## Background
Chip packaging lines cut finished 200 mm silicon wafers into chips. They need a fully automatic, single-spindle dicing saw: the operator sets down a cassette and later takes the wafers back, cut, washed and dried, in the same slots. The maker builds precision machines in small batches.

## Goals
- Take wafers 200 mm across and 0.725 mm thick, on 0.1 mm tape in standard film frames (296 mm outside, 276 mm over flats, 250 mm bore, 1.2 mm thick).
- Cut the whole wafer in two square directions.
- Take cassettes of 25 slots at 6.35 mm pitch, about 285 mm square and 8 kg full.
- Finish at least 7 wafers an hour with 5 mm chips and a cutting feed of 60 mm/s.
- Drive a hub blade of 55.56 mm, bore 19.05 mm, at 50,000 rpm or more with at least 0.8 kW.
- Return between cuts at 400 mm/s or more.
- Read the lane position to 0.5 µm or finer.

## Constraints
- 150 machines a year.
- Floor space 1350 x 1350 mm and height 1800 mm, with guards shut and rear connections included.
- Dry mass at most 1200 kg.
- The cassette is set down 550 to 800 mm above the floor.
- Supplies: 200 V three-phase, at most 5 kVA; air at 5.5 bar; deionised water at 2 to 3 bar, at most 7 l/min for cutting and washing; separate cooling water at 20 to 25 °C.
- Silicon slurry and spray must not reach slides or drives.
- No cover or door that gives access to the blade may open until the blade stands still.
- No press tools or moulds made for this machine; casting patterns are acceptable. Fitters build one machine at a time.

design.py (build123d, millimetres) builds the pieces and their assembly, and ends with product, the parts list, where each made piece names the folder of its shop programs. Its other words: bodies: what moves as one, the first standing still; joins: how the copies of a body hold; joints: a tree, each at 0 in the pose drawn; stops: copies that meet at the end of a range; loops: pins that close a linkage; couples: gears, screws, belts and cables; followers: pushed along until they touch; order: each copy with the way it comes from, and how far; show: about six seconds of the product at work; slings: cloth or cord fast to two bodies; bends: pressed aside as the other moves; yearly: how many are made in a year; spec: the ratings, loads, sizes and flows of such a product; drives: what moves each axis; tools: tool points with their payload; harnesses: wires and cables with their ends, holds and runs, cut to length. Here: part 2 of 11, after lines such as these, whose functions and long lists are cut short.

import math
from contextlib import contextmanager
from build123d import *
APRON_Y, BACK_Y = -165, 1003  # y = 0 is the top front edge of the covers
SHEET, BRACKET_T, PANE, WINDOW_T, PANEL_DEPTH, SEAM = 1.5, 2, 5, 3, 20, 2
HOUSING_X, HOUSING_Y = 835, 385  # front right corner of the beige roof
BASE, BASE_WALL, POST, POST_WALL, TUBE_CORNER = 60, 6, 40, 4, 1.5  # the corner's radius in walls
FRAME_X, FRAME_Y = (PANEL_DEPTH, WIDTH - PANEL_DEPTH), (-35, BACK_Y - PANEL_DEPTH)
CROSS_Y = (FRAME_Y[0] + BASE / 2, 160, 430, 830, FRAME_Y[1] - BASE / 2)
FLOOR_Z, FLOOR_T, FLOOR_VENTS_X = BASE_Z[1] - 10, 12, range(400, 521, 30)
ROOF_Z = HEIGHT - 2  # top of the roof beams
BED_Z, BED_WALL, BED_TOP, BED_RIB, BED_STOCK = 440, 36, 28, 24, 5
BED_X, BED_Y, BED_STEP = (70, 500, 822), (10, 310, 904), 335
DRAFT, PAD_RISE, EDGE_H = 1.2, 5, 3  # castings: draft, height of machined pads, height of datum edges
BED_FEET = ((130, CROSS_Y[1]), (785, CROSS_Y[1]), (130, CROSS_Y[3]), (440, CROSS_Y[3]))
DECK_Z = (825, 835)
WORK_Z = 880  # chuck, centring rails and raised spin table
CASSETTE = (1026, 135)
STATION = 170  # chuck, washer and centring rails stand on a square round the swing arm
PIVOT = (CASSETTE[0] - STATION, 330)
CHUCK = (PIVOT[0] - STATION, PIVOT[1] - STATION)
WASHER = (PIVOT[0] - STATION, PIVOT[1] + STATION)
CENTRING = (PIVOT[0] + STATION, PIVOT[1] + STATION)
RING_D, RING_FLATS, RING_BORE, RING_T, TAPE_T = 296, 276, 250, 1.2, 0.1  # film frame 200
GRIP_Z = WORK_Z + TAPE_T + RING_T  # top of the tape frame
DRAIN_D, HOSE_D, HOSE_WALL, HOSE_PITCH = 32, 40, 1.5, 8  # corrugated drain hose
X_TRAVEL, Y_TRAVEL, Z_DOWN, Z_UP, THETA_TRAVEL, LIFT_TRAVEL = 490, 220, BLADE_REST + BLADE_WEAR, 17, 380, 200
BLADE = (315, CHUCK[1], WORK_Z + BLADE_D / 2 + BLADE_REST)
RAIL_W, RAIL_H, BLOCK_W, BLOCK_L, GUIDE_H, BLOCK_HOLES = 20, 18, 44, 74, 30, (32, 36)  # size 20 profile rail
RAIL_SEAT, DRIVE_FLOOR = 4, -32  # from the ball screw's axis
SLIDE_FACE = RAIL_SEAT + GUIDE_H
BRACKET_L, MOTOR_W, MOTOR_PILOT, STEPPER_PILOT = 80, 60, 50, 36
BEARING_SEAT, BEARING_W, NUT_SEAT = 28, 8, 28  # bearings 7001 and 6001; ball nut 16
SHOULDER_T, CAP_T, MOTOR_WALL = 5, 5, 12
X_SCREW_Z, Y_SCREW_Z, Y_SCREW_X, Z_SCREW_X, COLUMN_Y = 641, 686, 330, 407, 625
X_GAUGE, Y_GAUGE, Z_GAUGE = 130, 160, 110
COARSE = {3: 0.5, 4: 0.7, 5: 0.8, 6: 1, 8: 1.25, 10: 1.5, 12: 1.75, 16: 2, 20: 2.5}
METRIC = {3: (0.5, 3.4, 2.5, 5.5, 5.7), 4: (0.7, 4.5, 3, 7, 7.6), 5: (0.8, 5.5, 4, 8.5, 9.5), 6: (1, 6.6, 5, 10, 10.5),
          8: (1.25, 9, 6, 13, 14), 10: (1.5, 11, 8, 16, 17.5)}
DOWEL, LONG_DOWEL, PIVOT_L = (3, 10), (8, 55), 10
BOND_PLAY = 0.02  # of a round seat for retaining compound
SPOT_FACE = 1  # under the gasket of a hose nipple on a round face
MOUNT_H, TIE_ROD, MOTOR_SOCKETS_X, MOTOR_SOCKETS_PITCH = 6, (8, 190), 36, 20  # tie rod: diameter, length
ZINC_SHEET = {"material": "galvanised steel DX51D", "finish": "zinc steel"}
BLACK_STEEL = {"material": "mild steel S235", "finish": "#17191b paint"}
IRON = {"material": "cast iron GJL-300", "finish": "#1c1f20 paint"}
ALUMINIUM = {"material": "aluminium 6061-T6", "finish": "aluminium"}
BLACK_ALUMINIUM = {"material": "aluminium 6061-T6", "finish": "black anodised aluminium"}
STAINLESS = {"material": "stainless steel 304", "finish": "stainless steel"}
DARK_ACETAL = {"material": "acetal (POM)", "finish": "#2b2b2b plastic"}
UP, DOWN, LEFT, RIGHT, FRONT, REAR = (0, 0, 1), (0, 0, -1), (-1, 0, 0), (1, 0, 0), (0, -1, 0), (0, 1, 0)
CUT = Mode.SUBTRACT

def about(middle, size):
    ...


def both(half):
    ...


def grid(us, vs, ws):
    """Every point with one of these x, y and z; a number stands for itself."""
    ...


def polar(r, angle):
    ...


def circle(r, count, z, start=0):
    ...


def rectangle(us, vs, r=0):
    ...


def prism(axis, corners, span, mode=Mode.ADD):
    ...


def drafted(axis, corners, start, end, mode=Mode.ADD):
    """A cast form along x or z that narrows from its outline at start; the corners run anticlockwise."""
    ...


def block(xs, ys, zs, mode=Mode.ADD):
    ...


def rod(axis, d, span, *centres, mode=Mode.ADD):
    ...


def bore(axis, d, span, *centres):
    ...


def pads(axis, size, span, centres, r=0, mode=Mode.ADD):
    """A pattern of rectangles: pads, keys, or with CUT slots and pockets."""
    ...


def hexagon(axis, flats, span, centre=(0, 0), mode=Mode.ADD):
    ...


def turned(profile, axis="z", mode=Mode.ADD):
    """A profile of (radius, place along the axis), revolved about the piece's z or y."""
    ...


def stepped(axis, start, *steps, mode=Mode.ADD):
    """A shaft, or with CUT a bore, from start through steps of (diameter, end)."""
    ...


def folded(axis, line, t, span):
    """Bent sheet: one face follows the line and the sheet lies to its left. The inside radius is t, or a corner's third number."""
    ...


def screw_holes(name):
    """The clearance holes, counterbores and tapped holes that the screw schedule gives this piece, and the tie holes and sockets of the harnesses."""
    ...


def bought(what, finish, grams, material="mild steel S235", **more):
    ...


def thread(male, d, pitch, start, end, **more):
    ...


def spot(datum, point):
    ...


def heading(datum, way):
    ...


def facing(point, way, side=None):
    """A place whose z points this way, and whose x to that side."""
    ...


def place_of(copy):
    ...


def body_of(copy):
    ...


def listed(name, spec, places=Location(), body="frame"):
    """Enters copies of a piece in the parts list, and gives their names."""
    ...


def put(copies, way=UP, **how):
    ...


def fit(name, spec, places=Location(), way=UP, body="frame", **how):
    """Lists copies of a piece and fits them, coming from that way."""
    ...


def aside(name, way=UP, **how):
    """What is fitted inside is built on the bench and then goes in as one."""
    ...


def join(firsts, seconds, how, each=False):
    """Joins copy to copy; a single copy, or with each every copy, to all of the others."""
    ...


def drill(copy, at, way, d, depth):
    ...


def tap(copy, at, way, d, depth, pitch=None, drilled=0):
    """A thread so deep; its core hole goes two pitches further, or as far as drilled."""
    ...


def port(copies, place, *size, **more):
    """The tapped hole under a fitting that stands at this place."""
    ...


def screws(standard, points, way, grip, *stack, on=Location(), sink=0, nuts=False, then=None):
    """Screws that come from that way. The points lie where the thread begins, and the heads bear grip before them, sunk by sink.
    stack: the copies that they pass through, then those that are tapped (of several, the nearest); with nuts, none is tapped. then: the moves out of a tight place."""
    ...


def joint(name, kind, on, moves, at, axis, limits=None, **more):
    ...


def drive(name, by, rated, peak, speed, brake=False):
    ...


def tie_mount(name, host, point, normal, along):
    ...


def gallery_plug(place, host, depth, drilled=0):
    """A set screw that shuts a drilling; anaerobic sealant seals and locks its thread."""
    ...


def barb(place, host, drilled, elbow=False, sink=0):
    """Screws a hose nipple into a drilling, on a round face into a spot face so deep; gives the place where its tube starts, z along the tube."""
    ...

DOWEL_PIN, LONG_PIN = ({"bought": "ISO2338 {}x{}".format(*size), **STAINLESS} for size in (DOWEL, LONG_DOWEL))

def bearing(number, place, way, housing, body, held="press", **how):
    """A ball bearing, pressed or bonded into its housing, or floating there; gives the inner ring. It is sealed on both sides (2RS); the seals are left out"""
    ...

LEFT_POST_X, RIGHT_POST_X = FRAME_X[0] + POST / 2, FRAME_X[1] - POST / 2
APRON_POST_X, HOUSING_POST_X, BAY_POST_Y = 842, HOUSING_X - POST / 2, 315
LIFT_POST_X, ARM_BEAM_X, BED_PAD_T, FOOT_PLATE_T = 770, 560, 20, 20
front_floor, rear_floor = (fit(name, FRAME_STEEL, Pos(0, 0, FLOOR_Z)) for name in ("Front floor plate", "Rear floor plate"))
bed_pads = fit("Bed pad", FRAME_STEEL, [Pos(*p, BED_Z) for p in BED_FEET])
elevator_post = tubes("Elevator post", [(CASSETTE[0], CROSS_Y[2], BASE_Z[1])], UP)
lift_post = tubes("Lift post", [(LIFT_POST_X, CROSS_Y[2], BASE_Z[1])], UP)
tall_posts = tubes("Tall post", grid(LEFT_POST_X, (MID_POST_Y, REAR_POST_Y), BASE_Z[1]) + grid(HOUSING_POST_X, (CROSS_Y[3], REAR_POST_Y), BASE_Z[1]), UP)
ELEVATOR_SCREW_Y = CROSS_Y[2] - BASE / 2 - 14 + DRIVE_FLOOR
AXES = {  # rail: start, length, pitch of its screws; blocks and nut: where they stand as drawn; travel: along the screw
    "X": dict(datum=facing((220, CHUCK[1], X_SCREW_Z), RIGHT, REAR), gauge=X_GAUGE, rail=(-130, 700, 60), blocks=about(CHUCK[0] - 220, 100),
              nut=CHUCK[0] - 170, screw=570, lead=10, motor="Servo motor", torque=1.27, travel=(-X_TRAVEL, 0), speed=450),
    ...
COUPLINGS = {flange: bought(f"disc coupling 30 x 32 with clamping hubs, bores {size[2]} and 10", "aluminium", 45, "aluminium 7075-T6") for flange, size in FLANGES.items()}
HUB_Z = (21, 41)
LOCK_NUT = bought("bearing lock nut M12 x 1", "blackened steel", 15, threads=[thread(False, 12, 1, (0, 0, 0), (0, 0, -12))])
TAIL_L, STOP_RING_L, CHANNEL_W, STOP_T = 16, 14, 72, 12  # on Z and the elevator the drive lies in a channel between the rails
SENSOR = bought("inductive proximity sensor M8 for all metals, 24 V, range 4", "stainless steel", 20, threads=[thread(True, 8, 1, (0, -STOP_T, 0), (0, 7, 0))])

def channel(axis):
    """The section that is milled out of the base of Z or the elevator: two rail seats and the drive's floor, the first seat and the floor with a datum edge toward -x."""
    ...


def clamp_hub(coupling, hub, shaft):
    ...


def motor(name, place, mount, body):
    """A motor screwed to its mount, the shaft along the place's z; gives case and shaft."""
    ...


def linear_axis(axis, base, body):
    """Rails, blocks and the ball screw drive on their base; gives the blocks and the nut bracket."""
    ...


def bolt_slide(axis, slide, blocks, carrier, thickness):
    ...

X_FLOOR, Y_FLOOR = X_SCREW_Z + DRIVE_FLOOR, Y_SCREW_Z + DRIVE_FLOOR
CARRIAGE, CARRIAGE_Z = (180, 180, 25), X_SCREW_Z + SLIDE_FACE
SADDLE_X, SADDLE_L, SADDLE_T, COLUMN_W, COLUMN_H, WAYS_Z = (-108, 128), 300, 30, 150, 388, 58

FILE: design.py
Z_AXIS_X, COLUMN_STOCK, TOE_X, WEB_T = Z_SCREW_X - Y_SCREW_X, 4, 32, 16
COLUMN_BOLTS, COLUMN_DOWELS = grid((46, 110), both(56), SADDLE_T), grid(78, both(56), SADDLE_T)
WEB_HOLES = [(SADDLE_X[1] - WEB_T, side * y, z) for side in both(1) for y, z in ((112, 75), (96, 170))]  # they hold the casting on the mill
Z_PLATE_W, Z_PLATE_T, HOLDER_W = 158, 20, 76
Z_PLATE_X = Z_SCREW_X - SLIDE_FACE - BLADE[0]  # its back, from the spindle's axis
AT_BLADE = Pos(*BLADE)
AT_COLUMN, AT_HOLDER = Pos(Y_SCREW_X, COLUMN_Y, Y_SCREW_Z + SLIDE_FACE), Pos(BLADE[0], COLUMN_Y, BLADE[2])
OVERRUN, BUFFER_L, STOP_FOOT = 2, 10, 30
CHAIN_W, CHAIN_H, CHAIN_R, CHAIN_PITCH, CHAIN_RUN, CHAIN_BRACKET_T = 60, 25, 80, 30, 180, 4
CHAIN_AT, CHAIN_BRACKET_Z = (155, 545, Y_FLOOR + CHAIN_H / 2 + CHAIN_R), Y_FLOOR + 2 * CHAIN_R - CHAIN_BRACKET_T
CHAIN_FOOT = (Y_SCREW_X + SADDLE_X[0] - CHAIN_AT[0], Y_SCREW_Z + SLIDE_FACE + SADDLE_T - CHAIN_BRACKET_Z)  # the saddle's edge, from the chain's moving end
SCALE, SCALE_AT, SCALE_HEAD = (16, 290, 24), (447, COLUMN_Y, Y_SCREW_Z + RAIL_SEAT), (14, 40, 24)
RIBBON_Y, RIBBON_X, UNION_FOOT = 272, (470, CHUCK[0] + 66), (24, 14)  # the rotary table's lines roll on the bed as a flat ribbon
RIBBON_T, RIBBON_CLAMP = 5, (22, 4.8, 10)  # the room that the clamp leaves, and its height
CHAIN_LANES, COMB, COMB_Y = {"signals": -16, "tubes": 0, "motors": 16, "limits": 44}, (108, 16, 6), BED_Y[2] - 24  # the bundles are tied to a comb at each end of the chain
COMB_HOLES, COMB_HOLE_D = (*range(-24, 25, 16), *about(CHAIN_LANES["limits"], 14)), 5
TRAY_Z, TRAY_H, REAR_TRAY_Y, FLOOR_TRAY_Y, BED_TRAY_X = 370, 30, (893, FRAME_Y[1] - POST), (238, 398), 325
LACING_Z, LACING_FOOT = FLOOR_Z + 13, 14  # the floor tray is raised, so that ties pass under it and a spill stays below
CABLE_TRAYS = {  # along, section, span
    "Rear tray": ("x", [(REAR_TRAY_Y[0], TRAY_Z + TRAY_H), (REAR_TRAY_Y[0], TRAY_Z), (REAR_TRAY_Y[1], TRAY_Z), (REAR_TRAY_Y[1], TRAY_Z + TRAY_H + 18)], (FRAME_X[0] + 2, HOUSING_X - 8)),
    "Bed tray": ("y", [(BED_TRAY_X - 50, BED_Z - SHEET), (BED_TRAY_X - 25, BED_Z - SHEET), (BED_TRAY_X - 25, TRAY_Z), (BED_TRAY_X + 25, TRAY_Z), (BED_TRAY_X + 25, TRAY_Z + TRAY_H)], (343, REAR_TRAY_Y[0])),
    "Floor tray": ("x", [(FLOOR_TRAY_Y[0], FLOOR_Z), *[(FLOOR_TRAY_Y[0] + LACING_FOOT, z) for z in (FLOOR_Z, LACING_Z)],
                         *[(FLOOR_TRAY_Y[1] - LACING_FOOT, z) for z in (LACING_Z, FLOOR_Z)], (FLOOR_TRAY_Y[1], FLOOR_Z)], (170, 1070)),
}
BED_BOLTS = [(x, y + dy, BED_Z) for x, y in BED_FEET for dy in both(45)]
EYE_BOLTS = grid((220, 670), 32, X_FLOOR) + grid((98, 478), 875, Y_FLOOR)


def on_bed(axis, xs, zs):
    """A patch in an axis's coordinates, as spans of the bed's x and y."""
    corners = [spot(AXES[axis]["datum"], (x, 0, z)) for x, z in zip(xs, zs)]
    return [tuple(sorted(span)) for span in list(zip(*corners))[:2]]


BED_PLAN = (BED_X[0] - 10, BED_X[2] + 10), (BED_Y[0] - 10, BED_Y[2] + 10)  # the four low pads run out over the bed's edges
BED_PADS = [(BED_PLAN[0], ys, X_FLOOR) for ys in ((BED_PLAN[1][0], 68), (247, BED_Y[1] + 10))]  # x, y, top
BED_PADS += [(xs, (BED_STEP + 8, BED_PLAN[1][1]), Y_FLOOR) for xs in ((BED_PLAN[0][0], 222), (466, BED_X[1] + 10))]
BED_REBATES = []  # x, y, floor: the flank that they leave is the datum edge of a rail or a bearing support
for axis, level in (("X", X_SCREW_Z), ("Y", Y_SCREW_Z)):
    (start, length, _), half, tail = AXES[axis]["rail"], AXES[axis]["gauge"] / 2, AXES[axis]["screw"]
    run = about(start + length / 2, length + 4)
    BED_PADS += [(*on_bed(axis, about(-half, 40), run), level + RAIL_SEAT + EDGE_H), (*on_bed(axis, (half - 20, half + (14 if axis == "X" else 47)), run), level + RAIL_SEAT)]
    BED_REBATES += [(*on_bed(axis, (-half - RAIL_W / 2, -half + 21), run), level + RAIL_SEAT)]
    for span in ((-BRACKET_L - 2, SHOULDER_T + 2), about(tail + TAIL_L / 2, TAIL_L + 4)):
        BED_PADS += [(*on_bed(axis, (-38, 34), span), level + DRIVE_FLOOR + EDGE_H)]
        BED_REBATES += [(*on_bed(axis, (-MOTOR_W / 2, 35), span), level + DRIVE_FLOOR)]


def bed_outside(stock=0):
    """L-shaped, with raised pads that carry this much stock"""
    (x0, x1, x2), (y0, y1, y2), sole = BED_X, BED_Y, BED_Z - BED_STOCK
    low, high, (front, back) = X_FLOOR - PAD_RISE, Y_FLOOR - PAD_RISE, FRAME_Y
    with BuildPart() as bed:
        prism("x", [(front, sole), (back, sole), (back, high), (BED_STEP + 2, high), (BED_STEP, low, 8), (front, low)], FRAME_X)
        for xs, ys, top in BED_PADS:
            drafted("z", rectangle(xs, ys, 6), low if ys[0] < y1 else high, top + stock)
            fillet(bed.edges(Select.LAST).group_by(Axis.Z)[0], 3)
        drafted("z", [(x0, y0, 15), (x2, y0, 15), (x2, y1, 15), (x1, y1, 20), (x1, y2, 15), (x0, y2, 15)], sole, Y_SCREW_Z + SLIDE_FACE, Mode.INTERSECT)
    return bed.part


def bed_rooms():
    """The cored rooms between the ribs, open below. The top is thinner than the walls that feed it"""
    (x0, x1, x2), (y0, y1, y2), sole = BED_X, BED_Y, BED_Z - BED_STOCK
    low, high = (top - PAD_RISE - BED_TOP for top in (X_FLOOR, Y_FLOOR))
    groups = [((x0, x1 - 30), (y0, BED_STEP + BED_WALL), 3, 1, low), ((x1 - 30 - BED_WALL, x2), (y0, y1), 3, 1, low), ((x0, x1), (BED_STEP, y2 - 10), 2, 4, high)]  # with their walls
    with BuildPart() as rooms:
        for xs, ys, columns, rows, roof in groups:
            steps = [(b - a - 2 * BED_WALL + BED_RIB) / n for (a, b), n in ((xs, columns), (ys, rows))]
            with BuildSketch(Plane.XY.offset(sole)) as plan:
                with Locations((sum(xs) / 2, sum(ys) / 2)), GridLocations(*steps, columns, rows):
                    Rectangle(steps[0] - BED_RIB, steps[1] - BED_RIB)
                with Locations(*[(x, y - 15 * (y1 < y)) for x, y, _ in BED_BOLTS if y < CROSS_Y[3]]):  # lugs for the bolts
                    Rectangle(60, 36 if rows == 1 else 70, mode=CUT)
                fillet(vertices(), 9)
            extrude(plan.sketch, roof - sole, taper=DRAFT)
            fillet(rooms.edges(Select.LAST).group_by(Axis.Z)[-1], 5)
    return rooms.part


def make_bed():
    outside, rooms = bed_outside(), bed_rooms()
    with BuildPart() as bed:
        add(outside)
        add(rooms, mode=CUT)
        block(*BED_PLAN, (0, BED_Z), CUT)
        for xs, ys, floor in BED_REBATES:
            block(xs, ys, (floor, floor + EDGE_H), CUT)
        screw_holes("Bed")
    return bed.part


def make_x_carriage():
    with BuildPart() as carriage:
        x, y, lug = CARRIAGE[0] / 2, CARRIAGE[1] / 2, about(RIBBON_X[1] - CHUCK[0], 24)
        prism("z", [(-x, -y, 6), (-20, -y, 7), (-20, -y - 24, 3), (20, -y - 24, 3), (20, -y, 7), (x, -y, 6),  # lug for the buffers and limit sensors
                    (x, y, 4), (lug[1], y, 7), (lug[1], y + 46, 4), (lug[0], y + 46, 4), (lug[0], y, 7), (-x, y, 6)], (0, CARRIAGE[2]))  # lug for the ribbon
        prism("z", rectangle(both(UNION_FOOT[0] / 2 + 0.1), (-20, CARRIAGE[1]), 7), (CARRIAGE[2] - UNION_FOOT[1], CARRIAGE[2]), CUT)  # for the rotary union and its tubes
        bore("z", THETA_PILOT[0], (CARRIAGE[2] - THETA_PILOT[1] - 0.5, CARRIAGE[2]))
        screw_holes("X carriage")
    return carriage.part


def make_y_saddle():
    (x0, x1), y = SADDLE_X, SADDLE_L / 2
    with BuildPart() as saddle:
        prism("z", [(x0, -y, 8), (x1, -y, 8), (x1, y, 8), (x0, y, 8), (x0, 20, 7), (x0 - 24, 20, 3), (x0 - 24, -20, 3), (x0, -20, 7)], (0, SADDLE_T))  # lug for the buffers and limit sensors
        bore("z", LONG_DOWEL[0], (0, SADDLE_T), *COLUMN_DOWELS)
        screw_holes("Y saddle")
    return saddle.part

def column_casting():
    """Upright, toe and web, drawn from the sand toward the flat back; stock lies on foot and ways."""
    back, ways, wide, foot = SADDLE_X[1], Z_AXIS_X - RAIL_SEAT - EDGE_H - COLUMN_STOCK, COLUMN_W / 2 + 2, SADDLE_T - COLUMN_STOCK - 2
    with BuildPart() as column:
        drafted("x", [(-wide, foot), (wide, foot), (wide, COLUMN_H, 3), (-wide, COLUMN_H, 3)], back, TOE_X)
        prism("y", [(ways, COLUMN_H), (ways, WAYS_Z - 2, 4), (TOE_X, WAYS_Z - 3), (TOE_X, COLUMN_H)], both(wide), CUT)
        drafted("x", [(10 - SADDLE_L / 2, foot, 3), (SADDLE_L / 2 - 10, foot, 3), (wide + 8, COLUMN_H - 100, 3), (-wide - 8, COLUMN_H - 100, 3)], back, back - WEB_T)
        fillet(column.edges().filter_by(Axis.Z).filter_by_position(Axis.X, *about(back - WEB_T, 0.1)), 4)
        drafted("x", rectangle(both(CHANNEL_W / 2 - COLUMN_STOCK), (WAYS_Z + COLUMN_STOCK, COLUMN_H + 20), 12), ways, Z_AXIS_X - DRIVE_FLOOR - EDGE_H - COLUMN_STOCK, CUT)
        fillet(column.edges(Select.LAST).group_by(Axis.X)[-1].sort_by(Axis.Z)[:-1], 3)
    return column.part


def make_y_column():
    """The Z rails stand on the upright's two ribs and the drive lies between them; the +y rail and the drive each lie against a datum edge toward +y."""
    casting = column_casting()
    with BuildPart() as column:
        add(casting)
        block(both(SADDLE_L), both(SADDLE_L), (0, SADDLE_T), CUT)
        for level, ys in ((RAIL_SEAT + EDGE_H, both(COLUMN_W)), (RAIL_SEAT, (-COLUMN_W, (Z_GAUGE + RAIL_W) / 2)),
                          (DRIVE_FLOOR + EDGE_H, both(CHANNEL_W / 2)), (DRIVE_FLOOR, (-CHANNEL_W / 2, MOTOR_W / 2))):
            prism("x", rectangle(ys, (WAYS_Z, COLUMN_H + 20), 11), (TOE_X, Z_AXIS_X - level), CUT)
        bore("x", METRIC[6][1], (0, SADDLE_X[1]), *[hole[1:] for hole in WEB_HOLES])
        bore("z", LONG_DOWEL[0], (SADDLE_T, SADDLE_T + 30), *COLUMN_DOWELS)
        screw_holes("Y column")
    return column.part


def make_y_scale():
    """The glass lies inside; the sealing lips look sideways, toward the head."""
    with BuildPart() as scale:
        block(both(SCALE[0] / 2), both(SCALE[1] / 2), (0, SCALE[2]))
        block((-SCALE[0] / 2, 1.5 - SCALE[0] / 2), both(SCALE[1] / 2 - 12), about(SCALE[2] / 2, 6), CUT)
        screw_holes("Y scale")
    return scale.part


def make_scale_head():
    """Hangs under the saddle, 1 beside the scale; the blade that reaches in between the lips is left out"""
    with BuildPart() as head:
        pads("z", SCALE_HEAD[:2], (-SCALE_HEAD[2], 0), [(0, 0)], 2)
        screw_holes("Scale head")
    return head.part


def make_ribbon_clamp():
    width, room, height = RIBBON_CLAMP
    with BuildPart() as clamp:
        prism("z", rectangle(both(6), both(width / 2 + 13), 2), (0, height))
        block(both(6), both(width / 2), (0, room), CUT)
        screw_holes("Ribbon clamp")
    return clamp.part


def ribbon_clamp(place, base):
    width, _, height = RIBBON_CLAMP
    clamp = fit("Ribbon clamp", DARK_ACETAL, place, body=body_of(base[0]))
    screws("ISO4762 M4x16", grid(0, both(width / 2 + 8), 0), UP, height, clamp, base, on=place)


def make_tie_comb():
    with BuildPart() as comb:
        pads("z", COMB[:2], (0, COMB[2]), [((COMB_HOLES[0] + COMB_HOLES[-1]) / 2, 0)], 2)
        bore("z", COMB_HOLE_D, (0, COMB[2]), *grid(COMB_HOLES, 0, 0))
        block((COMB_HOLES[0] - 4, COMB_HOLES[-1] + 4), both(COMB[1]), (0, 2), CUT)  # the ties pass under it
        screw_holes("Tie comb")
    return comb.part


def make_cable_tray(name):
    axis, section, span = CABLE_TRAYS[name]
    with BuildPart() as duct:
        folded(axis, section, SHEET, span)
        if name == "Floor tray":  # over the floor's vents
            pads("z", (12, 100), about(LACING_Z, 4 * SHEET), grid(FLOOR_VENTS_X, sum(FLOOR_TRAY_Y) / 2, 0), 5, CUT)
        if name == "Rear tray":  # the bed tray branches off here
            block(about(BED_TRAY_X, 60), about(REAR_TRAY_Y[0], 10), about(TRAY_Z, 200), CUT)
        screw_holes(name)
    return duct.part


def make_z_plate():
    with BuildPart() as plate:
        prism("x", rectangle(both(Z_PLATE_W / 2), (-90, 115), 5), (Z_PLATE_X - Z_PLATE_T - EDGE_H, Z_PLATE_X))
        block((0, Z_PLATE_X - Z_PLATE_T), both(Z_PLATE_W), (-HOLDER_W / 2, 115), CUT)  # the holder stands on the ledge that this leaves
        screw_holes("Z plate")
    return plate.part


def make_spindle_holder():
    half = HOLDER_W / 2
    with BuildPart() as holder:
        prism("y", [(half, -half), (half, half), (-half + 5, half), (-half, half - 5), (-half, 5 - half), (-half + 5, -half)], both(Z_PLATE_W / 2))
        screw_holes("Spindle holder")
    return holder.part


def make_chain_bracket():
    """Stands on the saddle's edge and carries the chain's moving end."""
    edge, foot = CHAIN_FOOT
    with BuildPart() as bracket:
        folded("y", [(-CHAIN_W / 2, 0), (edge - 4, 0), (edge - 4, foot), (edge + 35, foot)], CHAIN_BRACKET_T, both(20))
        screw_holes("Chain bracket")
    return bracket.part


def make_drag_chain():
    """About the middle of its bend; both runs point to +y. Its links roll, but are drawn as one piece that goes with the slide"""
    inner, outer = about(CHAIN_R, CHAIN_H)
    links = [Pos(0, y, z) for y in range(CHAIN_PITCH // 2, CHAIN_RUN, CHAIN_PITCH) for z in both(CHAIN_R)] + [Rot(a, 0, 0) * Pos(0, 0, CHAIN_R) for a in range(10, 180, 20)]
    with BuildPart() as chain:
        for side in both(1):
            prism("x", [(CHAIN_RUN, outer), (-outer, outer, outer - 1), (-outer, -outer, outer - 1), (CHAIN_RUN, -outer),
                        (CHAIN_RUN, -inner), (-inner, -inner, inner - 1), (-inner, inner, inner - 1), (CHAIN_RUN, inner)], (side * CHAIN_W / 2, side * (CHAIN_W / 2 - 6)))
        with Locations(*links), Locations(*grid(0, 0, both(CHAIN_H / 2 - 1.5))):
            Box(CHAIN_W - 6, 12, 3)
        with Locations(*links), Locations(*grid(both(CHAIN_W / 2), 0, 0)):
            Box(3, 2, CHAIN_H + 2, mode=CUT)
        block(both(CHAIN_W / 2), (CHAIN_RUN, CHAIN_RUN + COMB[1]), (inner, inner + COMB[2]))  # the moving end's comb
        bore("z", COMB_HOLE_D, (inner, outer), *grid(COMB_HOLES[:4], CHAIN_RUN + COMB[1] / 2, 0))
        screw_holes("Drag chain")
    return chain.part


def make_stop_post():
    """Stands on the bed and carries a rubber buffer (toward +y) and a limit sensor; it bears the 2 kN of a slide that runs into it."""
    with BuildPart() as post:
        prism("x", [(0, 0), (0, 92), (-STOP_T, 92), (-STOP_T, 58, 20), (-STOP_T - 4, STOP_FOOT, 6), (-48, STOP_FOOT), (-48, 0)], both(10))
        screw_holes("Stop post")
    return post.part


def make_buffer():
    with BuildPart() as buffer:
        turned([(0, -10), (2.5, -10), (2.5, 0), (7, 0), (6, BUFFER_L, 2), (0, BUFFER_L)], "y")
    return buffer.part


def make_limit_sensor():
    with BuildPart() as sensor:
        rod("y", 8, (-32, 7))
        hexagon("y", 13, (-STOP_T - 4, -STOP_T))
    return sensor.part


def end_stops(places):
    posts = fit("Stop post", BLACK_ALUMINIUM, places)
    for post, place in zip(posts, places):
        screws("ISO4762 M5x40", grid(0, (-38, -26), 0), UP, STOP_FOOT, [post], bed, on=place)
        fit("Buffer", bought("rubber buffer 14 x 10 with M5 stud", "black rubber", 5, "rubber PU", threads=[thread(True, 5, 0.8, (0, 0, 0), (0, -10, 0))]),
            place * Pos(0, 0, 83), heading(place, REAR), travel=12)
        fit("Limit sensor", SENSOR, place * Pos(0, 0, 69), heading(place, FRONT), travel=22)
        tap(post, spot(place, (0, 0, 83)), heading(place, FRONT), 5, STOP_T)
        tap(post, spot(place, (0, 0, 69)), heading(place, FRONT), 8, STOP_T, 1)


X_STOP = 20 + OVERRUN + BUFFER_L
Y_STOP = Y_TRAVEL / 2 + X_STOP
with aside("bed", path=[[0, 0, 310], [0, -1000, 0]]):
    bed = fit("Bed", IRON)
    x_blocks, x_carrier = linear_axis("X", bed, "x slide")
    y_blocks, y_carrier = linear_axis("Y", bed, "y slide")
    end_stops([Pos(CHUCK[0] + X_STOP, CHUCK[1] - 104, X_FLOOR) * Rot(0, 0, 90), Pos(CHUCK[0] - X_TRAVEL - X_STOP, CHUCK[1] - 104, X_FLOOR) * Rot(0, 0, -90),
               Pos(Y_SCREW_X + SADDLE_X[0] - 14, COLUMN_Y - Y_STOP, Y_FLOOR), Pos(Y_SCREW_X + SADDLE_X[0] - 14, COLUMN_Y + Y_STOP, Y_FLOOR) * Rot(0, 0, 180)])
    y_scale = fit("Y scale", bought("enclosed glass scale with sealing lips, IP54, 230 measured, pitch 20 um", "aluminium", 220, "aluminium 6063-T6"), Pos(*SCALE_AT))
    screws("ISO4762 M4x20", grid(0, both(SCALE[1] / 2 - 6), 0), UP, 12, y_scale, bed, on=Pos(*SCALE_AT), sink=SCALE[2] - 12)
    ribbon_clamp(Pos(RIBBON_X[0], RIBBON_Y, X_FLOOR), bed)
    at_comb = Pos(CHAIN_AT[0], COMB_Y, Y_FLOOR)
    screws("ISO4762 M5x16", grid((COMB_HOLES[0] - 10, COMB_HOLES[-1] + 10), 0, 0), UP, COMB[2], fit("Tie comb", DARK_ACETAL, at_comb), bed, on=at_comb)
    tie_mount("bed", bed, (CHAIN_AT[0] + CHAIN_LANES["limits"], COLUMN_Y + 12, Y_FLOOR), UP, REAR)
screws("ISO4762 M10x40", BED_BOLTS, DOWN, BED_PAD_T, bed_pads, bed)
screws("ISO7380 M4x10", grid(BED_TRAY_X - 40, (BED_STEP + BED_WALL / 2, 850), BED_Z), DOWN, SHEET, fit("Bed tray", ZINC_SHEET, way=DOWN, travel=20), bed)
screws("ISO7380 M4x10", grid((LEFT_POST_X, HOUSING_POST_X), REAR_TRAY_Y[1], TRAY_Z + TRAY_H + 10), FRONT, SHEET, fit("Rear tray", ZINC_SHEET, way=LEFT, travel=850), tall_posts)
screws("ISO7380 M4x10", grid((190, 1050), FLOOR_TRAY_Y[0] + 5, FLOOR_Z) + [(620, FLOOR_TRAY_Y[1] - 5, FLOOR_Z)], UP, SHEET, fit("Floor tray", ZINC_SHEET, path=[[0, 0, 20], [0, -20, 0], [-1100, 0, 0]]), front_floor,
       then=[(0, -20, 60), (-1200, 0, 0)])
for point in EYE_BOLTS:
    tap(bed[0], point, DOWN, 16, 28)
with aside("column", travel=600):
    y_saddle = fit("Y saddle", IRON, AT_COLUMN, body="y slide")
    join(fit("Long dowel", LONG_PIN, [AT_COLUMN * Pos(x, y, z - 29) for x, y, z in COLUMN_DOWELS], UP, "y slide"), y_saddle, "press")
    y_column = fit("Y column", IRON, AT_COLUMN, body="y slide")
    screws("ISO4762 M10x40", COLUMN_BOLTS, DOWN, 19.5, y_saddle, y_column, on=AT_COLUMN, sink=10.5)
    z_blocks, z_carrier = linear_axis("Z", y_column, "z slide")
    AT_SCALE_HEAD = Pos(*SCALE_AT) * Pos(-(SCALE[0] + SCALE_HEAD[0]) / 2 - 1, 0, GUIDE_H)
    scale_head = fit("Scale head", bought("sealed optical encoder head 5 V, 0.2 um", "#1b1c1e paint", 35, "aluminium 6061-T6"), AT_SCALE_HEAD, DOWN, "y slide")
    screws("ISO4762 M3x16", grid(0, both(14), 0), DOWN, 10, scale_head, y_saddle, on=AT_SCALE_HEAD, sink=14)
for y in both(Z_GAUGE / 2):  # for eye bolts
    tap(y_column[0], spot(AT_COLUMN, (SADDLE_X[1] - 28, y, COLUMN_H)), DOWN, 10, 20)
bolt_slide("Y", y_saddle, y_blocks, y_carrier, SADDLE_T)
AT_CHAIN_END = Pos(CHAIN_AT[0], CHAIN_AT[1] + CHAIN_RUN - CHAIN_PITCH / 2, CHAIN_BRACKET_Z)
with aside("drag chain"):
    chain_bracket = fit("Chain bracket", BLACK_STEEL, AT_CHAIN_END, body="y slide")
    drag_chain = fit("Drag chain", bought("drag chain 48 x 19 inside, bend radius 80, with a tie comb", "black plastic", 280, "PA6-GF30"), Pos(*CHAIN_AT), LEFT, "y slide")
    screws("ISO7380 M4x10", grid(both(15), 0, CHAIN_BRACKET_T), UP, 3, drag_chain, chain_bracket, on=AT_CHAIN_END, then=[(0, -CHAIN_PITCH / 2, 0), (0, 0, 100)])
for x in about(CHAIN_AT[0], 30):  # the chain's lower end is screwed down here; its two screws are left out
    tap(bed[0], (x, AT_CHAIN_END.position.Y, Y_FLOOR), DOWN, 4, 8)
screws("ISO4762 M5x16", grid(CHAIN_FOOT[0] + 26, both(11), CHAIN_FOOT[1]), UP, CHAIN_BRACKET_T, chain_bracket, y_saddle, on=AT_CHAIN_END)
z_plate = fit("Z plate", IRON, AT_HOLDER, LEFT, "z slide")
bolt_slide("Z", z_plate, z_blocks, z_carrier, Z_PLATE_T + EDGE_H)
spindle_holder = fit("Spindle holder", IRON, AT_HOLDER, LEFT, "z slide")
screws("ISO4762 M8x80", grid(HOLDER_W / 2, both(55), both(27)), LEFT, HOLDER_W - 8, spindle_holder, z_plate, on=AT_HOLDER, sink=8)
screws("ISO4762 M6x12", [(19, -43, HOLDER_W / 2 - 3)], UP, 0, spindle_holder, on=AT_HOLDER, sink=3)  # shuts the thread for a lifting eye
tie_mount("holder", spindle_holder, spot(AT_HOLDER, (0, 60, HOLDER_W / 2)), UP, REAR)
tie_mount("Z plate", z_plate, spot(AT_HOLDER, (Z_PLATE_X - Z_PLATE_T, 55, 92)), LEFT, REAR)
tie_mount("Z plate's edge", z_plate, spot(AT_HOLDER, (Z_PLATE_X - 10, -Z_PLATE_W / 2, -70)), FRONT, UP)
tie_mount("column", y_column, spot(AT_COLUMN, (SADDLE_X[1] - 20, COLUMN_W / 2 + 2 - 20 * math.tan(math.radians(DRAFT)), 350)), (*polar(1, 90 + DRAFT), 0), UP)
for y, z in ((-47, 76), (-47, 88), (-62, 82)):  # spare threads
    port(z_plate, AT_HOLDER * facing((Z_PLATE_X - Z_PLATE_T, y, z), LEFT), 6, 10)


# ================================================================ cassette elevator
STAGE_Z, STAGE_W, STAGE_L, STAGE_T, STAGE_PLATE_T = 655, 284, 290, 10, 6
LIFT_PLATE_W, LIFT_PLATE_T, LIFT_ARM_T, LIFT_PLATE_Z = 168, 15, 8, (425, 585)
LIFT_PLATE_Y = ELEVATOR_SCREW_Y - SLIDE_FACE
LIFT_ARMS_X = about(CASSETTE[0], LIFT_PLATE_W + LIFT_ARM_T)
LOCATORS = [(side * x, y, 0) for side in both(1) for x, y in ((127, -122), (100, -72), (83, -50), (57, -28))]  # for both sizes of cassette


def make_elevator_base():
    with BuildPart() as base:
        block(both(72), (DRIVE_FLOOR - 14, RAIL_SEAT + EDGE_H), (-85, 367))
        prism("z", channel("Elevator"), (-85, 367), CUT)
        screw_holes("Elevator base")
    return base.part


def make_elevator_carriage():
    with BuildPart() as plate:
        block(both(LIFT_PLATE_W / 2), (-LIFT_PLATE_T, 0), (0, LIFT_PLATE_Z[1] - LIFT_PLATE_Z[0]))
        screw_holes("Elevator carriage")
    return plate.part


def make_elevator_arm():
    """Reaches through a slot in the bay's back wall; the origin is its top edge over the carriage's back."""
    neck = LIFT_PLATE_Z[1] - (STAGE_Z - STAGE_T - STAGE_PLATE_T)
    with BuildPart() as arm:
        prism("x", [(0, neck - 100), (0, neck), (-42, neck, 6), (-42, 0), (-300, 0), (-300, -20), (-80, neck - 100, 20)], both(LIFT_ARM_T / 2))
        screw_holes("Elevator arm")
    return arm.part


def make_cassette_stage():
    with BuildPart() as stage:
        prism("z", rectangle(both(STAGE_W / 2), (-STAGE_L / 2 - 5, STAGE_L / 2), 4), (-STAGE_T, 0))
        screw_holes("Cassette stage")
    return stage.part


def make_stage_front_plate():
    with BuildPart() as plate:
        prism("z", rectangle((1.5, STAGE_W / 2), (-STAGE_L / 2, -1.5), 2), both(STAGE_PLATE_T / 2))
        screw_holes("Stage front plate")
    return plate.part


def make_stage_rear_plate():
    with BuildPart() as plate:
        prism("z", rectangle(both(STAGE_W / 2), (1.5, STAGE_L / 2), 2), both(STAGE_PLATE_T / 2))
        prism("z", rectangle(both(52), (STAGE_L / 2 - 16, STAGE_L), 5), both(STAGE_PLATE_T), CUT)
        screw_holes("Stage rear plate")
    return plate.part


def make_cassette_locator():
    with BuildPart() as locator:
        prism("y", [(-10, 0), (10, 0), (10, 4), (8, 6), (-8, 6), (-10, 4)], both(7))
        screw_holes("Cassette locator")
    return locator.part


def make_cassette_stop():
    with BuildPart() as bar:
        prism("z", rectangle(both(76), both(20), 5), (0, 6))
        screw_holes("Cassette stop")
    return bar.part


AT_STAGE = Pos(*CASSETTE, STAGE_Z)
elevator_base = fit("Elevator base", BLACK_ALUMINIUM, AXES["Elevator"]["datum"], FRONT)
screws("ISO4762 M6x12", grid(both(14), DRIVE_FLOOR - 14, (110, 260)), REAR, 6, elevator_base, elevator_post, on=AXES["Elevator"]["datum"], sink=8)
lift_blocks, lift_carrier = linear_axis("Elevator", elevator_base, "elevator")
with aside("elevator carriage", path=[[0, -10, 0], [0, 0, 800]]):
    lift_carriage = fit("Elevator carriage", BLACK_ALUMINIUM, Pos(CASSETTE[0], LIFT_PLATE_Y, LIFT_PLATE_Z[0]), body="elevator")
    lift_arms = fit("Elevator arm", ALUMINIUM, [Pos(x, LIFT_PLATE_Y, STAGE_Z - STAGE_T - STAGE_PLATE_T) for x in LIFT_ARMS_X], UP, "elevator")
    for side, way in zip(both(LIFT_PLATE_W / 2), (LEFT, RIGHT)):
        screws("ISO4762 M5x16", grid(CASSETTE[0] + side, LIFT_PLATE_Y - LIFT_PLATE_T / 2, (495, 547, 577)), way, LIFT_ARM_T, lift_arms, lift_carriage)
bolt_slide("Elevator", lift_carriage, lift_blocks, lift_carrier, LIFT_PLATE_T)


# ================================================================ lift cylinders and quills of the washer and the swing arm
WASH_LIFT, SWING_LIFT = 100, 30
CYLINDER, CYLINDER_DEAD, CYLINDER_PLATE = (83, 36), 37, (6, 16)  # guided cylinder, bore 20
QUILL_D, QUILL_FLANGE, QUILL_H, QUILL_LOWER, LIFT_DECK_T = 60, 80, 150, 49, 12
QUILL_SEAT, QUILL_SHAFT, LIP_SEAL = 42 - 0.02, 20, (26, 4)  # bearing 6004 in an N7 seat; shaft seal 20 x 26 x 4
LOWER_SEAT, LOWER_SHOULDER, QUILL_FOOT_T = 12, QUILL_LOWER + BEARING_W, 12  # bearing 6001: the lock nut clamps its inner ring, and its outer ring is bonded where it then lies, so that nothing preloads the balls
QUILL_PILOT, TABLE_PILOT, SWING_SHAFT, SWING_NOTCH, SHAFT_WAY = 48, 16, 25, 29, 3.3
SWING_BUSH, SWING_BUSH_BORE, SWING_BUSH_HOLES = (32, 60, 10), SWING_SHAFT, grid(0, both(23), 0)
FEED_Z, FEED_LAND, FEED_BORE, FEED_ANGLE, QUILL_GALLERY_R = 72, 8, 23, 30, 26  # vacuum enters the shaft between two seals
WASHER_CYLINDER = (LIFT_POST_X, CROSS_Y[2] + BASE / 2 + CYLINDER[1] / 2, 580)
SWING_CYLINDER = (LIFT_POST_X, CROSS_Y[2] - BASE / 2 - CYLINDER[1] / 2, 510)
WASHER_QUILL_Z = WASHER_CYLINDER[2] + CYLINDER_PLATE[1] + LIFT_DECK_T
SWING_QUILL_Z = SWING_CYLINDER[2] + CYLINDER_PLATE[1] + SWING_LIFT + LIFT_DECK_T
RAM_HOLES = grid(both(35), both(9), CYLINDER_PLATE[1])
BOWL_D, BOWL_Z, BOWL_DRAIN, SPIN_TABLE_T, JET_R = 334, (728, 902), 130, 12, 159
BOWL_EXHAUST, STANDPIPE_H, LID_SEAL = (-106, -66), 13, (10, 6)  # the bowl's edge squeezes the lid's foam ring by 28% at the end of the lift's stroke
PAD_AT, PAD_H, SPIDER_T, SWING_ARM_T, LID_D, LID_T = 97, 20, 5, 20, BOWL_D + 8, 3
PAD_STROKE, PAD_ADJUST, PAD_CUP_H = 9, 3, 19  # the pads' bellows give so far; their holders screw so far up or down, to level each hand over the chuck
PAD_SQUEEZE = PAD_STROKE / 2  # at the end of a lift's stroke, on a frame at the work level
SWING_ARM_Z = GRIP_Z + SWING_LIFT + PAD_H + SPIDER_T
SHAFT_TOPS = {"Washer shaft": WORK_Z - WASH_LIFT - SPIN_TABLE_T + 3 - WASHER_QUILL_Z, "Swing shaft": SWING_ARM_Z + 8 - SWING_QUILL_Z}


def make_guided_cylinder(name, stroke):
    length = stroke + CYLINDER_DEAD
    ports = (0, -10), (0, 10 - length)
    with BuildPart() as body:
        prism("z", rectangle(both(CYLINDER[0] / 2), both(CYLINDER[1] / 2), 2), (-length, 0))
        bore("z", 12.06, (-length, 0), *grid(both(27), 0, 0))
        bore("z", 10.06, (6 - length, 0))
        rod("x", 12, (CYLINDER[0] / 2, CYLINDER[0] / 2 + 4), *ports)  # check throttles: they set the speed, and hold the load when the air fails
        bore("x", 4, (CYLINDER[0] / 2 - 7.5, CYLINDER[0] / 2 + 4), *ports)
        screw_holes(name)
    return body.part


def make_guided_ram(name, stroke):
    length = stroke + CYLINDER_DEAD
    with BuildPart() as ram:
        prism("z", rectangle(both(40.5), both(15), 2), CYLINDER_PLATE)
        rod("z", 12, (-length, CYLINDER_PLATE[0]), *grid(both(27), 0, 0))
        rod("z", 10, (6 - length, CYLINDER_PLATE[0]))
        screw_holes(name)
    return ram.part


def guided_cylinder(stroke, place, out, mount, body):
    """The cylinder lies on its mount with its -y side; its ram stands out by so much."""
    what, size = f"guided air cylinder 20 x {stroke} with pilot-operated check throttles and two reed switches", "Long" if stroke == WASH_LIFT else "Short"
    case = listed(size + " lift cylinder", bought(what, "aluminium", 5 * (stroke + CYLINDER_DEAD), "aluminium 6063-T6"), place, body_of(mount[0]))
    ram = listed(size + " lift ram", bought(what, "steel", 270 + 2 * stroke), place * Pos(0, 0, out), body)
    put(case + ram, heading(place, REAR), travel=30)
    screws("ISO4762 M5x40", grid(both(14), -CYLINDER[1] / 2, (-20, 20 - stroke - CYLINDER_DEAD)), REAR, 30.5, case, mount, on=place, sink=5.5)
    return case + ram


def make_lift_plate(name, corners):
    """Carries a quill above and its motor below, about their axis."""
    with BuildPart() as plate:
        prism("z", corners, (-LIFT_DECK_T, 0))
        stepped("z", -LIFT_DECK_T, (MOTOR_PILOT, -8), (34, -3), (QUILL_PILOT, 0), mode=CUT)
        screw_holes(name)
    return plate.part

def make_washer_lift_plate():
    return make_lift_plate("Washer lift plate", [(-41, -41, 6), (126, -41, 6), (126, -4, 6), (41, 41, 8), (41, 74, 6), (15, 74, 6), (-41, 41, 6)])


def make_swing_lift_plate():
    return make_lift_plate("Swing lift plate", [(-28, -41, 4), (41, -41, 6), (41, 41, 6), (-31, 68, 6), (-128, 68, 6), (-128, 34, 6), (-37, -14, 7)])


def make_quill():
    with BuildPart() as quill:
        stepped("z", -2.5, (QUILL_PILOT - 0.1, 0), (QUILL_FLANGE, QUILL_FOOT_T), (QUILL_D, QUILL_H))
        stepped("z", -3, (44, QUILL_LOWER), (BEARING_SEAT + BOND_PLAY, LOWER_SHOULDER + 0.3), (LIP_SEAL[0], FEED_Z - FEED_LAND / 2), (FEED_BORE, FEED_Z + FEED_LAND / 2),
                (LIP_SEAL[0], FEED_Z + FEED_LAND / 2 + 2 * LIP_SEAL[1]), (35, QUILL_H - 12), (QUILL_SEAT, QUILL_H), mode=CUT)
        bore("y", 12, (0, QUILL_D), (10.5, HUB_Z[1] - LIFT_DECK_T))  # a key reaches the coupling here
        with Locations(Rot(0, 0, FEED_ANGLE) * Pos(QUILL_FLANGE / 2, 0, QUILL_FOOT_T / 2)):  # a flat for the hose nipple
            Box(2 * SPOT_FACE, QUILL_D, QUILL_FOOT_T, mode=CUT)
        screw_holes("Quill")
    return quill.part


def make_lip_seal():
    """Its back lies on z = 0; the air outside presses its lip onto the shaft."""
    r, rim, width = QUILL_SHAFT / 2, LIP_SEAL[0] / 2, LIP_SEAL[1]
    with BuildPart() as seal:
        turned([(r + 0.6, 0), (rim, 0), (rim + 0.2, 1), (rim + 0.2, width), (rim - 0.8, width), (rim - 0.8, 1.2), (r + 1.5, 1.2), (r + 1, width - 0.5), (r + 0.3, width - 0.5), (r - 0.2, width - 1)])
    return seal.part


def make_quill_shaft(name):
    """Coupling stub, lock nut's thread, seats of bearings and seals; the head carries the spin table or the swing arm."""
    top = SHAFT_TOPS[name]
    head = [(26, QUILL_H + 1), (44, top - 3), (TABLE_PILOT - 0.1, top)] if name == "Washer shaft" else [(SWING_SHAFT - 0.06, top)]
    with BuildPart() as shaft:
        stepped("z", 21, (10, 37), (LOWER_SEAT, LOWER_SHOULDER), (QUILL_SHAFT - 0.1, QUILL_H - 12), (QUILL_SHAFT, QUILL_H), *head)
        turned([(QUILL_SHAFT / 2 - 2, LOWER_SHOULDER), (QUILL_SHAFT / 2, LOWER_SHOULDER), (QUILL_SHAFT / 2, LOWER_SHOULDER + 4)], mode=CUT)  # lead-in for the seals' lips
        turned([(QUILL_SHAFT / 2 - 0.05, QUILL_H - 12), (QUILL_SHAFT / 2, QUILL_H - 12), (QUILL_SHAFT / 2, QUILL_H - 11)], mode=CUT)  # and for the upper bearing
        bore("x", 3, both(QUILL_SHAFT), (0, FEED_Z))
        screw_holes(name)
    return shaft.part


def quill_drive(name, centre, z, ram, motor_name, lift, rotor, rod_at, **rod_way):
    """Lift plate, quill with its shaft in two bearings, coupling and motor; gives the shaft, the motor's case and shaft, and the vacuum port."""
    place = Pos(*centre, z)
    with aside(name.lower() + " drive", path=[[0, 0, 20], [-25, 0, 0], [0, 0, 800]] if name == "Washer" else [[0, 0, 400], [0, -60, 0], [0, 0, 600]]):
        plate = fit(name + " lift plate", BLACK_ALUMINIUM, place, body=lift)
        pair = motor(motor_name, place * Pos(0, 0, -LIFT_DECK_T) * Rot(0, 0, 90), plate, rotor)  # its sockets look to the rear
        coupling = fit("Servo coupling", COUPLINGS["Servo"], place * Pos(0, 0, -LIFT_DECK_T), UP, rotor)
        clamp_hub(coupling, 0, pair[1:])
        with aside(name.lower() + " quill"):
            quill = fit("Quill", STAINLESS, place, body=lift)
            outward = (*polar(1, FEED_ANGLE), 0)
            gallery_plug(place * facing((*polar(QUILL_GALLERY_R, FEED_ANGLE), 0), DOWN), quill, 9, FEED_Z + 3)
            gallery_plug(place * facing((*polar(QUILL_D / 2, FEED_ANGLE), FEED_Z), outward), quill, 8, (QUILL_D - FEED_BORE) / 2 + 1)
            inlet = barb(place * facing((*polar(QUILL_FLANGE / 2 - SPOT_FACE, FEED_ANGLE), QUILL_FOOT_T / 2), outward), quill, QUILL_FLANGE / 2 - SPOT_FACE - QUILL_GALLERY_R)
            for way in (UP, DOWN):
                seat = place * facing((0, 0, FEED_Z + way[2] * FEED_LAND / 2), way)
                join(fit("Lip seal", bought("rotary shaft seal 20 x 26 x 4", "black rubber", 2, "rubber FKM"), seat, way, lift), quill, "press")
            rings = bearing(6004, place * Pos(0, 0, QUILL_H - 12), UP, quill, rotor) + bearing(6001, place * Pos(0, 0, QUILL_LOWER), DOWN, quill, rotor, held="glue")
            shaft = fit(name + " shaft", {**STAINLESS, "threads": [thread(True, LOWER_SEAT, 1, (0, 0, 37), (0, 0, QUILL_LOWER))]}, place, UP, rotor, travel=QUILL_H)
            join(rings, shaft, "press")
            drill(shaft[0], spot(place, (0, 0, SHAFT_TOPS[name + " shaft"])), DOWN, SHAFT_WAY, SHAFT_TOPS[name + " shaft"] - FEED_Z + 3)
            fit("Lock nut M12", LOCK_NUT, place * Pos(0, 0, QUILL_LOWER), DOWN, rotor)
        screws("ISO4762 M4x20", circle(QUILL_D / 2 + 5, 4, 0), UP, QUILL_FOOT_T, quill, plate, on=place)
        clamp_hub(coupling, 1, shaft)
    screws("ISO4762 M5x20", RAM_HOLES, UP, LIFT_DECK_T, plate, ram, on=place_of(ram[0]), then=[(-30, -20 if name == "Swing" else 0, 300)])
    at_rod = place * facing((*rod_at, -LIFT_DECK_T), DOWN)  # the motor's cables and the vacuum tube are tied to it, above their loop
    port(plate, at_rod, 5, LIFT_DECK_T)
    fit("Tie rod", bought("round pillar {} x {} with a stud M5".format(*TIE_ROD), "stainless steel", 76, "stainless steel 304", threads=[thread(True, 5, COARSE[5], (0, 0, 0), (0, 0, -8))]), at_rod, DOWN, lift, **rod_way)
    return shaft, pair, inlet


washer_cylinder = guided_cylinder(WASH_LIFT, Pos(*WASHER_CYLINDER), 0, lift_post, "washer lift")
swing_cylinder = guided_cylinder(SWING_LIFT, Pos(*SWING_CYLINDER) * Rot(0, 0, 180), SWING_LIFT, lift_post, "swing lift")
washer_shaft, washer_motor, WASHER_PORT = quill_drive("Washer", WASHER, WASHER_QUILL_Z, washer_cylinder[1:], "Servo motor", "washer lift", "spin table", (28, 65), travel=12)
swing_shaft, swing_motor, SWING_PORT = quill_drive("Swing", PIVOT, SWING_QUILL_Z, swing_cylinder[1:], "Gear motor", "swing lift", "swing arm", (-30, 58), path=[[0, 0, -12], [26, 0, 0], [0, 650, 0]])
joint("washer lift", "slide", "frame", "washer lift", WASHER_CYLINDER, UP, (0, WASH_LIFT))
joint("swing lift", "slide", "frame", "swing lift", SWING_CYLINDER, UP, (-SWING_LIFT, 0))
joint("spin table", "hinge", "washer lift", "spin table", (*WASHER, WASHER_QUILL_Z + 100), UP)
joint("swing arm", "hinge", "swing lift", "swing arm", (*PIVOT, SWING_QUILL_Z + 100), UP, (0, 180))
drive("washer lift", washer_cylinder, 157, 157, 200)  # bore 20 at 5 bar
drive("swing lift", swing_cylinder, 157, 157, 200)
drive("spin table", washer_motor, 1.27, 3.8, 3000 * 6)
drive("swing arm", swing_motor, 5, 5, 180)


# ================================================================ deck, washer bowl, centring rails, gripper and arms
DECK_X, DECK_Y, BAY_WALL_Y, INNER_WALL_Y = (470, 840, FRAME_X[1] - 2), (345, CROSS_Y[3] + POST / 2), BAY_POST_Y - POST / 2, 450
JAW_BITE, JAW_BACK = 9, 35  # the jaws reach so far over the frame's edge, and draw back so far before it is lifted
PULL_TRAVEL, CARRY_TRAVEL = CENTRING[1] - CASSETTE[1] + JAW_BACK, 2 * STATION
SLIDER_W, SLIDER_H, SLIDER_TOP, SLIDER_END, SLIDER_STROKE = 44, 26, 38, 70, 400  # belt slider
GRIPPER_Y, CARRY_Y = 775, 800
JAW_LIFT, JAW_STROKE, TONGUE = 2, 3, (16, 2.7)  # the frame stops the jaw short of its stroke; the tongue's thin end: length, depth under the plate's top
GRIPPER_T, TONGUE_FACE, TONGUE_DROP, TONGUE_LEAD = 8, 22, 0.5, (4, 1.2)  # the tongue carries the frame 0.5 over the rails' ledges, and its tip is bevelled
RAIL_OPEN, RAIL_CLOSE, RAIL_LEAD, TABLE_X, TABLE_OUT, TABLE_TOP = 5, 37, 2, 36, 37, 28  # the rails close to either size of frame
RAIL_X, RAIL_L, RAIL_RAMP, RAIL_FLARE, RAIL_FOOT_T = (-12, 8), 380, (20, 3), (20, 3), 8  # lead-ins of ledge and wall: length, depth
LINK_AT, ROCKER_W, ROCKER_T = (72, 60), 20, PIVOT_L - 0.2  # where each rail's pin stands from the rocker's pivot with the rails open
HANGER_CYLINDER_Z = GRIP_Z + WASH_LIFT + PAD_H + SPIDER_T + LID_T + CYLINDER_PLATE[1]
HANGER_Y = (WASHER[1] + CYLINDER[1] / 2, WASHER[1] + CYLINDER[1] / 2 + 15)
DECK_GROMMET, DISTRIBUTOR_X, DRYER_X, SKIRT, FRAME_PIN = (905, 390, DECK_Z[0]), -62, 72, (80, 3, 12), (8, 6)  # skirt: diameter, wall, height; pin: head, shank
ARM_GROMMETS, CARRY_ARM_T, GRIPPER_LANE_X, GRIPPER_LUG_Y = ((490, 430, DECK_Z[0]), (850, 622, DECK_Z[0])), 20, CENTRING[0] - 34, -15  # the gripper's lines roll on the deck beside its slider
CARRY_ARM_Z = ROOF_Z - POST - SLIDER_TOP - CARRY_ARM_T  # those of the carry arm roll along the inner wall
FRAME_PINS, PIN_BARB = circle(RING_FLATS / 2 + 0.3 + FRAME_PIN[0] / 2, 4, SPIN_TABLE_T), 0.15
SPIN_ARM_W, SPIN_PLATE_T, SPIN_CAP_D, SPIN_WAY = 32, 4, 48, (4, 1.5)
SPIN_PLATE_BORE, PENDULUM_EYE = SPIN_CAP_D + 0.2, DOWEL[0] + 0.2
PENDULUM_AT, PENDULUM_T, PENDULUM_SLOT = (142.5, 10.5, 5), 2.5, (3.4, 1.6)  # the frame clamps' pivot; their slot's width and corners
PENDULUM_SWING, PENDULUM_SPARE, PENDULUM_STOP = 30, 5, 6  # degrees to the frame and beyond; the slot's end stops them so far from the pivot
JET_TUBE, JET_THREAD, JET_TOP = (6, 1, 15), (6, 0.5), 130  # tube: diameter, wall, bend radius; thread: length, pitch
JET_PATH = [(0, 0, -58), *[(polar(JET_R, a)[0], polar(JET_R, a)[1] - JET_R, z) for a, z in ((90, JET_TOP), (110, JET_TOP), (130, JET_TOP), (150, JET_TOP), (150, JET_TOP - 30))]]


def make_deck():
    with BuildPart() as deck:
        prism("z", [(DECK_X[0], DECK_Y[0], 5), (DECK_X[1], DECK_Y[0]), (DECK_X[1], BAY_WALL_Y), (DECK_X[2], BAY_WALL_Y), (DECK_X[2], DECK_Y[1]), (DECK_X[0], DECK_Y[1], 5)], (0, DECK_Z[1] - DECK_Z[0]))
        bore("z", BOWL_D + 2, (0, 10), WASHER)
        block(about(WASHER[0], 170), (0, WASHER[1]), (0, 10), CUT)
        prism("z", rectangle(about(HOUSING_POST_X, POST + 12), (CROSS_Y[3] - POST / 2 - 6, BACK_Y), 5), (0, 10), CUT)
        bore("z", 46, (0, 10), (WASHER[0], WASHER[1] + JET_R))  # passes the jet arm's motor
        prism("z", rectangle((DECK_X[1] - SWING_NOTCH, PIVOT[0] + SWING_NOTCH / 2), (PIVOT[1] - SWING_NOTCH / 2, DECK_Y[0]), 12), (0, 10), CUT)  # the swing shaft passes clear
        pads("z", (RAIL_CLOSE + 14, 14), (0, 10), [(CENTRING[0] + side * (LINK_AT[0] - RAIL_CLOSE / 2), CENTRING[1] + side * LINK_AT[1]) for side in both(1)], 6.5, CUT)  # for the rails' pins
        screw_holes("Deck")
    return deck.part


def make_swing_bush():
    """A short steady. Its wide holes let it find the shaft, 0.75 either way, before it is screwed to the deck."""
    with BuildPart() as bush:
        pads("z", SWING_BUSH[:2], (0, SWING_BUSH[2]), [(0, 0)], 6)
        bore("z", SWING_BUSH_BORE, (0, SWING_BUSH[2]))
        bore("z", 6.5, (0, SWING_BUSH[2]), *SWING_BUSH_HOLES)
    return bush.part


def make_bowl_wall():
    with BuildPart() as wall:
        turned(rectangle((BOWL_D / 2 - SHEET, BOWL_D / 2), (0, BOWL_Z[1] - BOWL_Z[0] - SHEET)))
    return wall.part


def make_bowl_floor():
    with BuildPart() as floor:
        turned(rectangle((QUILL_D / 2 + 2.5, BOWL_D / 2), (0, SHEET)))
        bore("z", DRAIN_D - 3, (0, SHEET), (-BOWL_DRAIN, 0))
        bore("z", DRAIN_D + 0.1, (0, SHEET), BOWL_EXHAUST)
        bore("z", 7, (0, SHEET), (0, JET_R))
    return floor.part


def make_bowl_rim():
    with BuildPart() as rim:
        turned(rectangle((BOWL_D / 2, BOWL_D / 2 + 17), (0, 2)))
        block(both(BOWL_D), (-BOWL_D, -BOWL_D / 2), (0, 2), CUT)  # clears the water pan
        block(both(50), (-BOWL_D, 0), (0, 2), CUT)
        screw_holes("Bowl rim")
    return rim.part


def make_bowl_neck():
    with BuildPart() as neck:
        turned(rectangle((QUILL_D / 2 + 2.5, QUILL_D / 2 + 4), (0, 32)))
    return neck.part
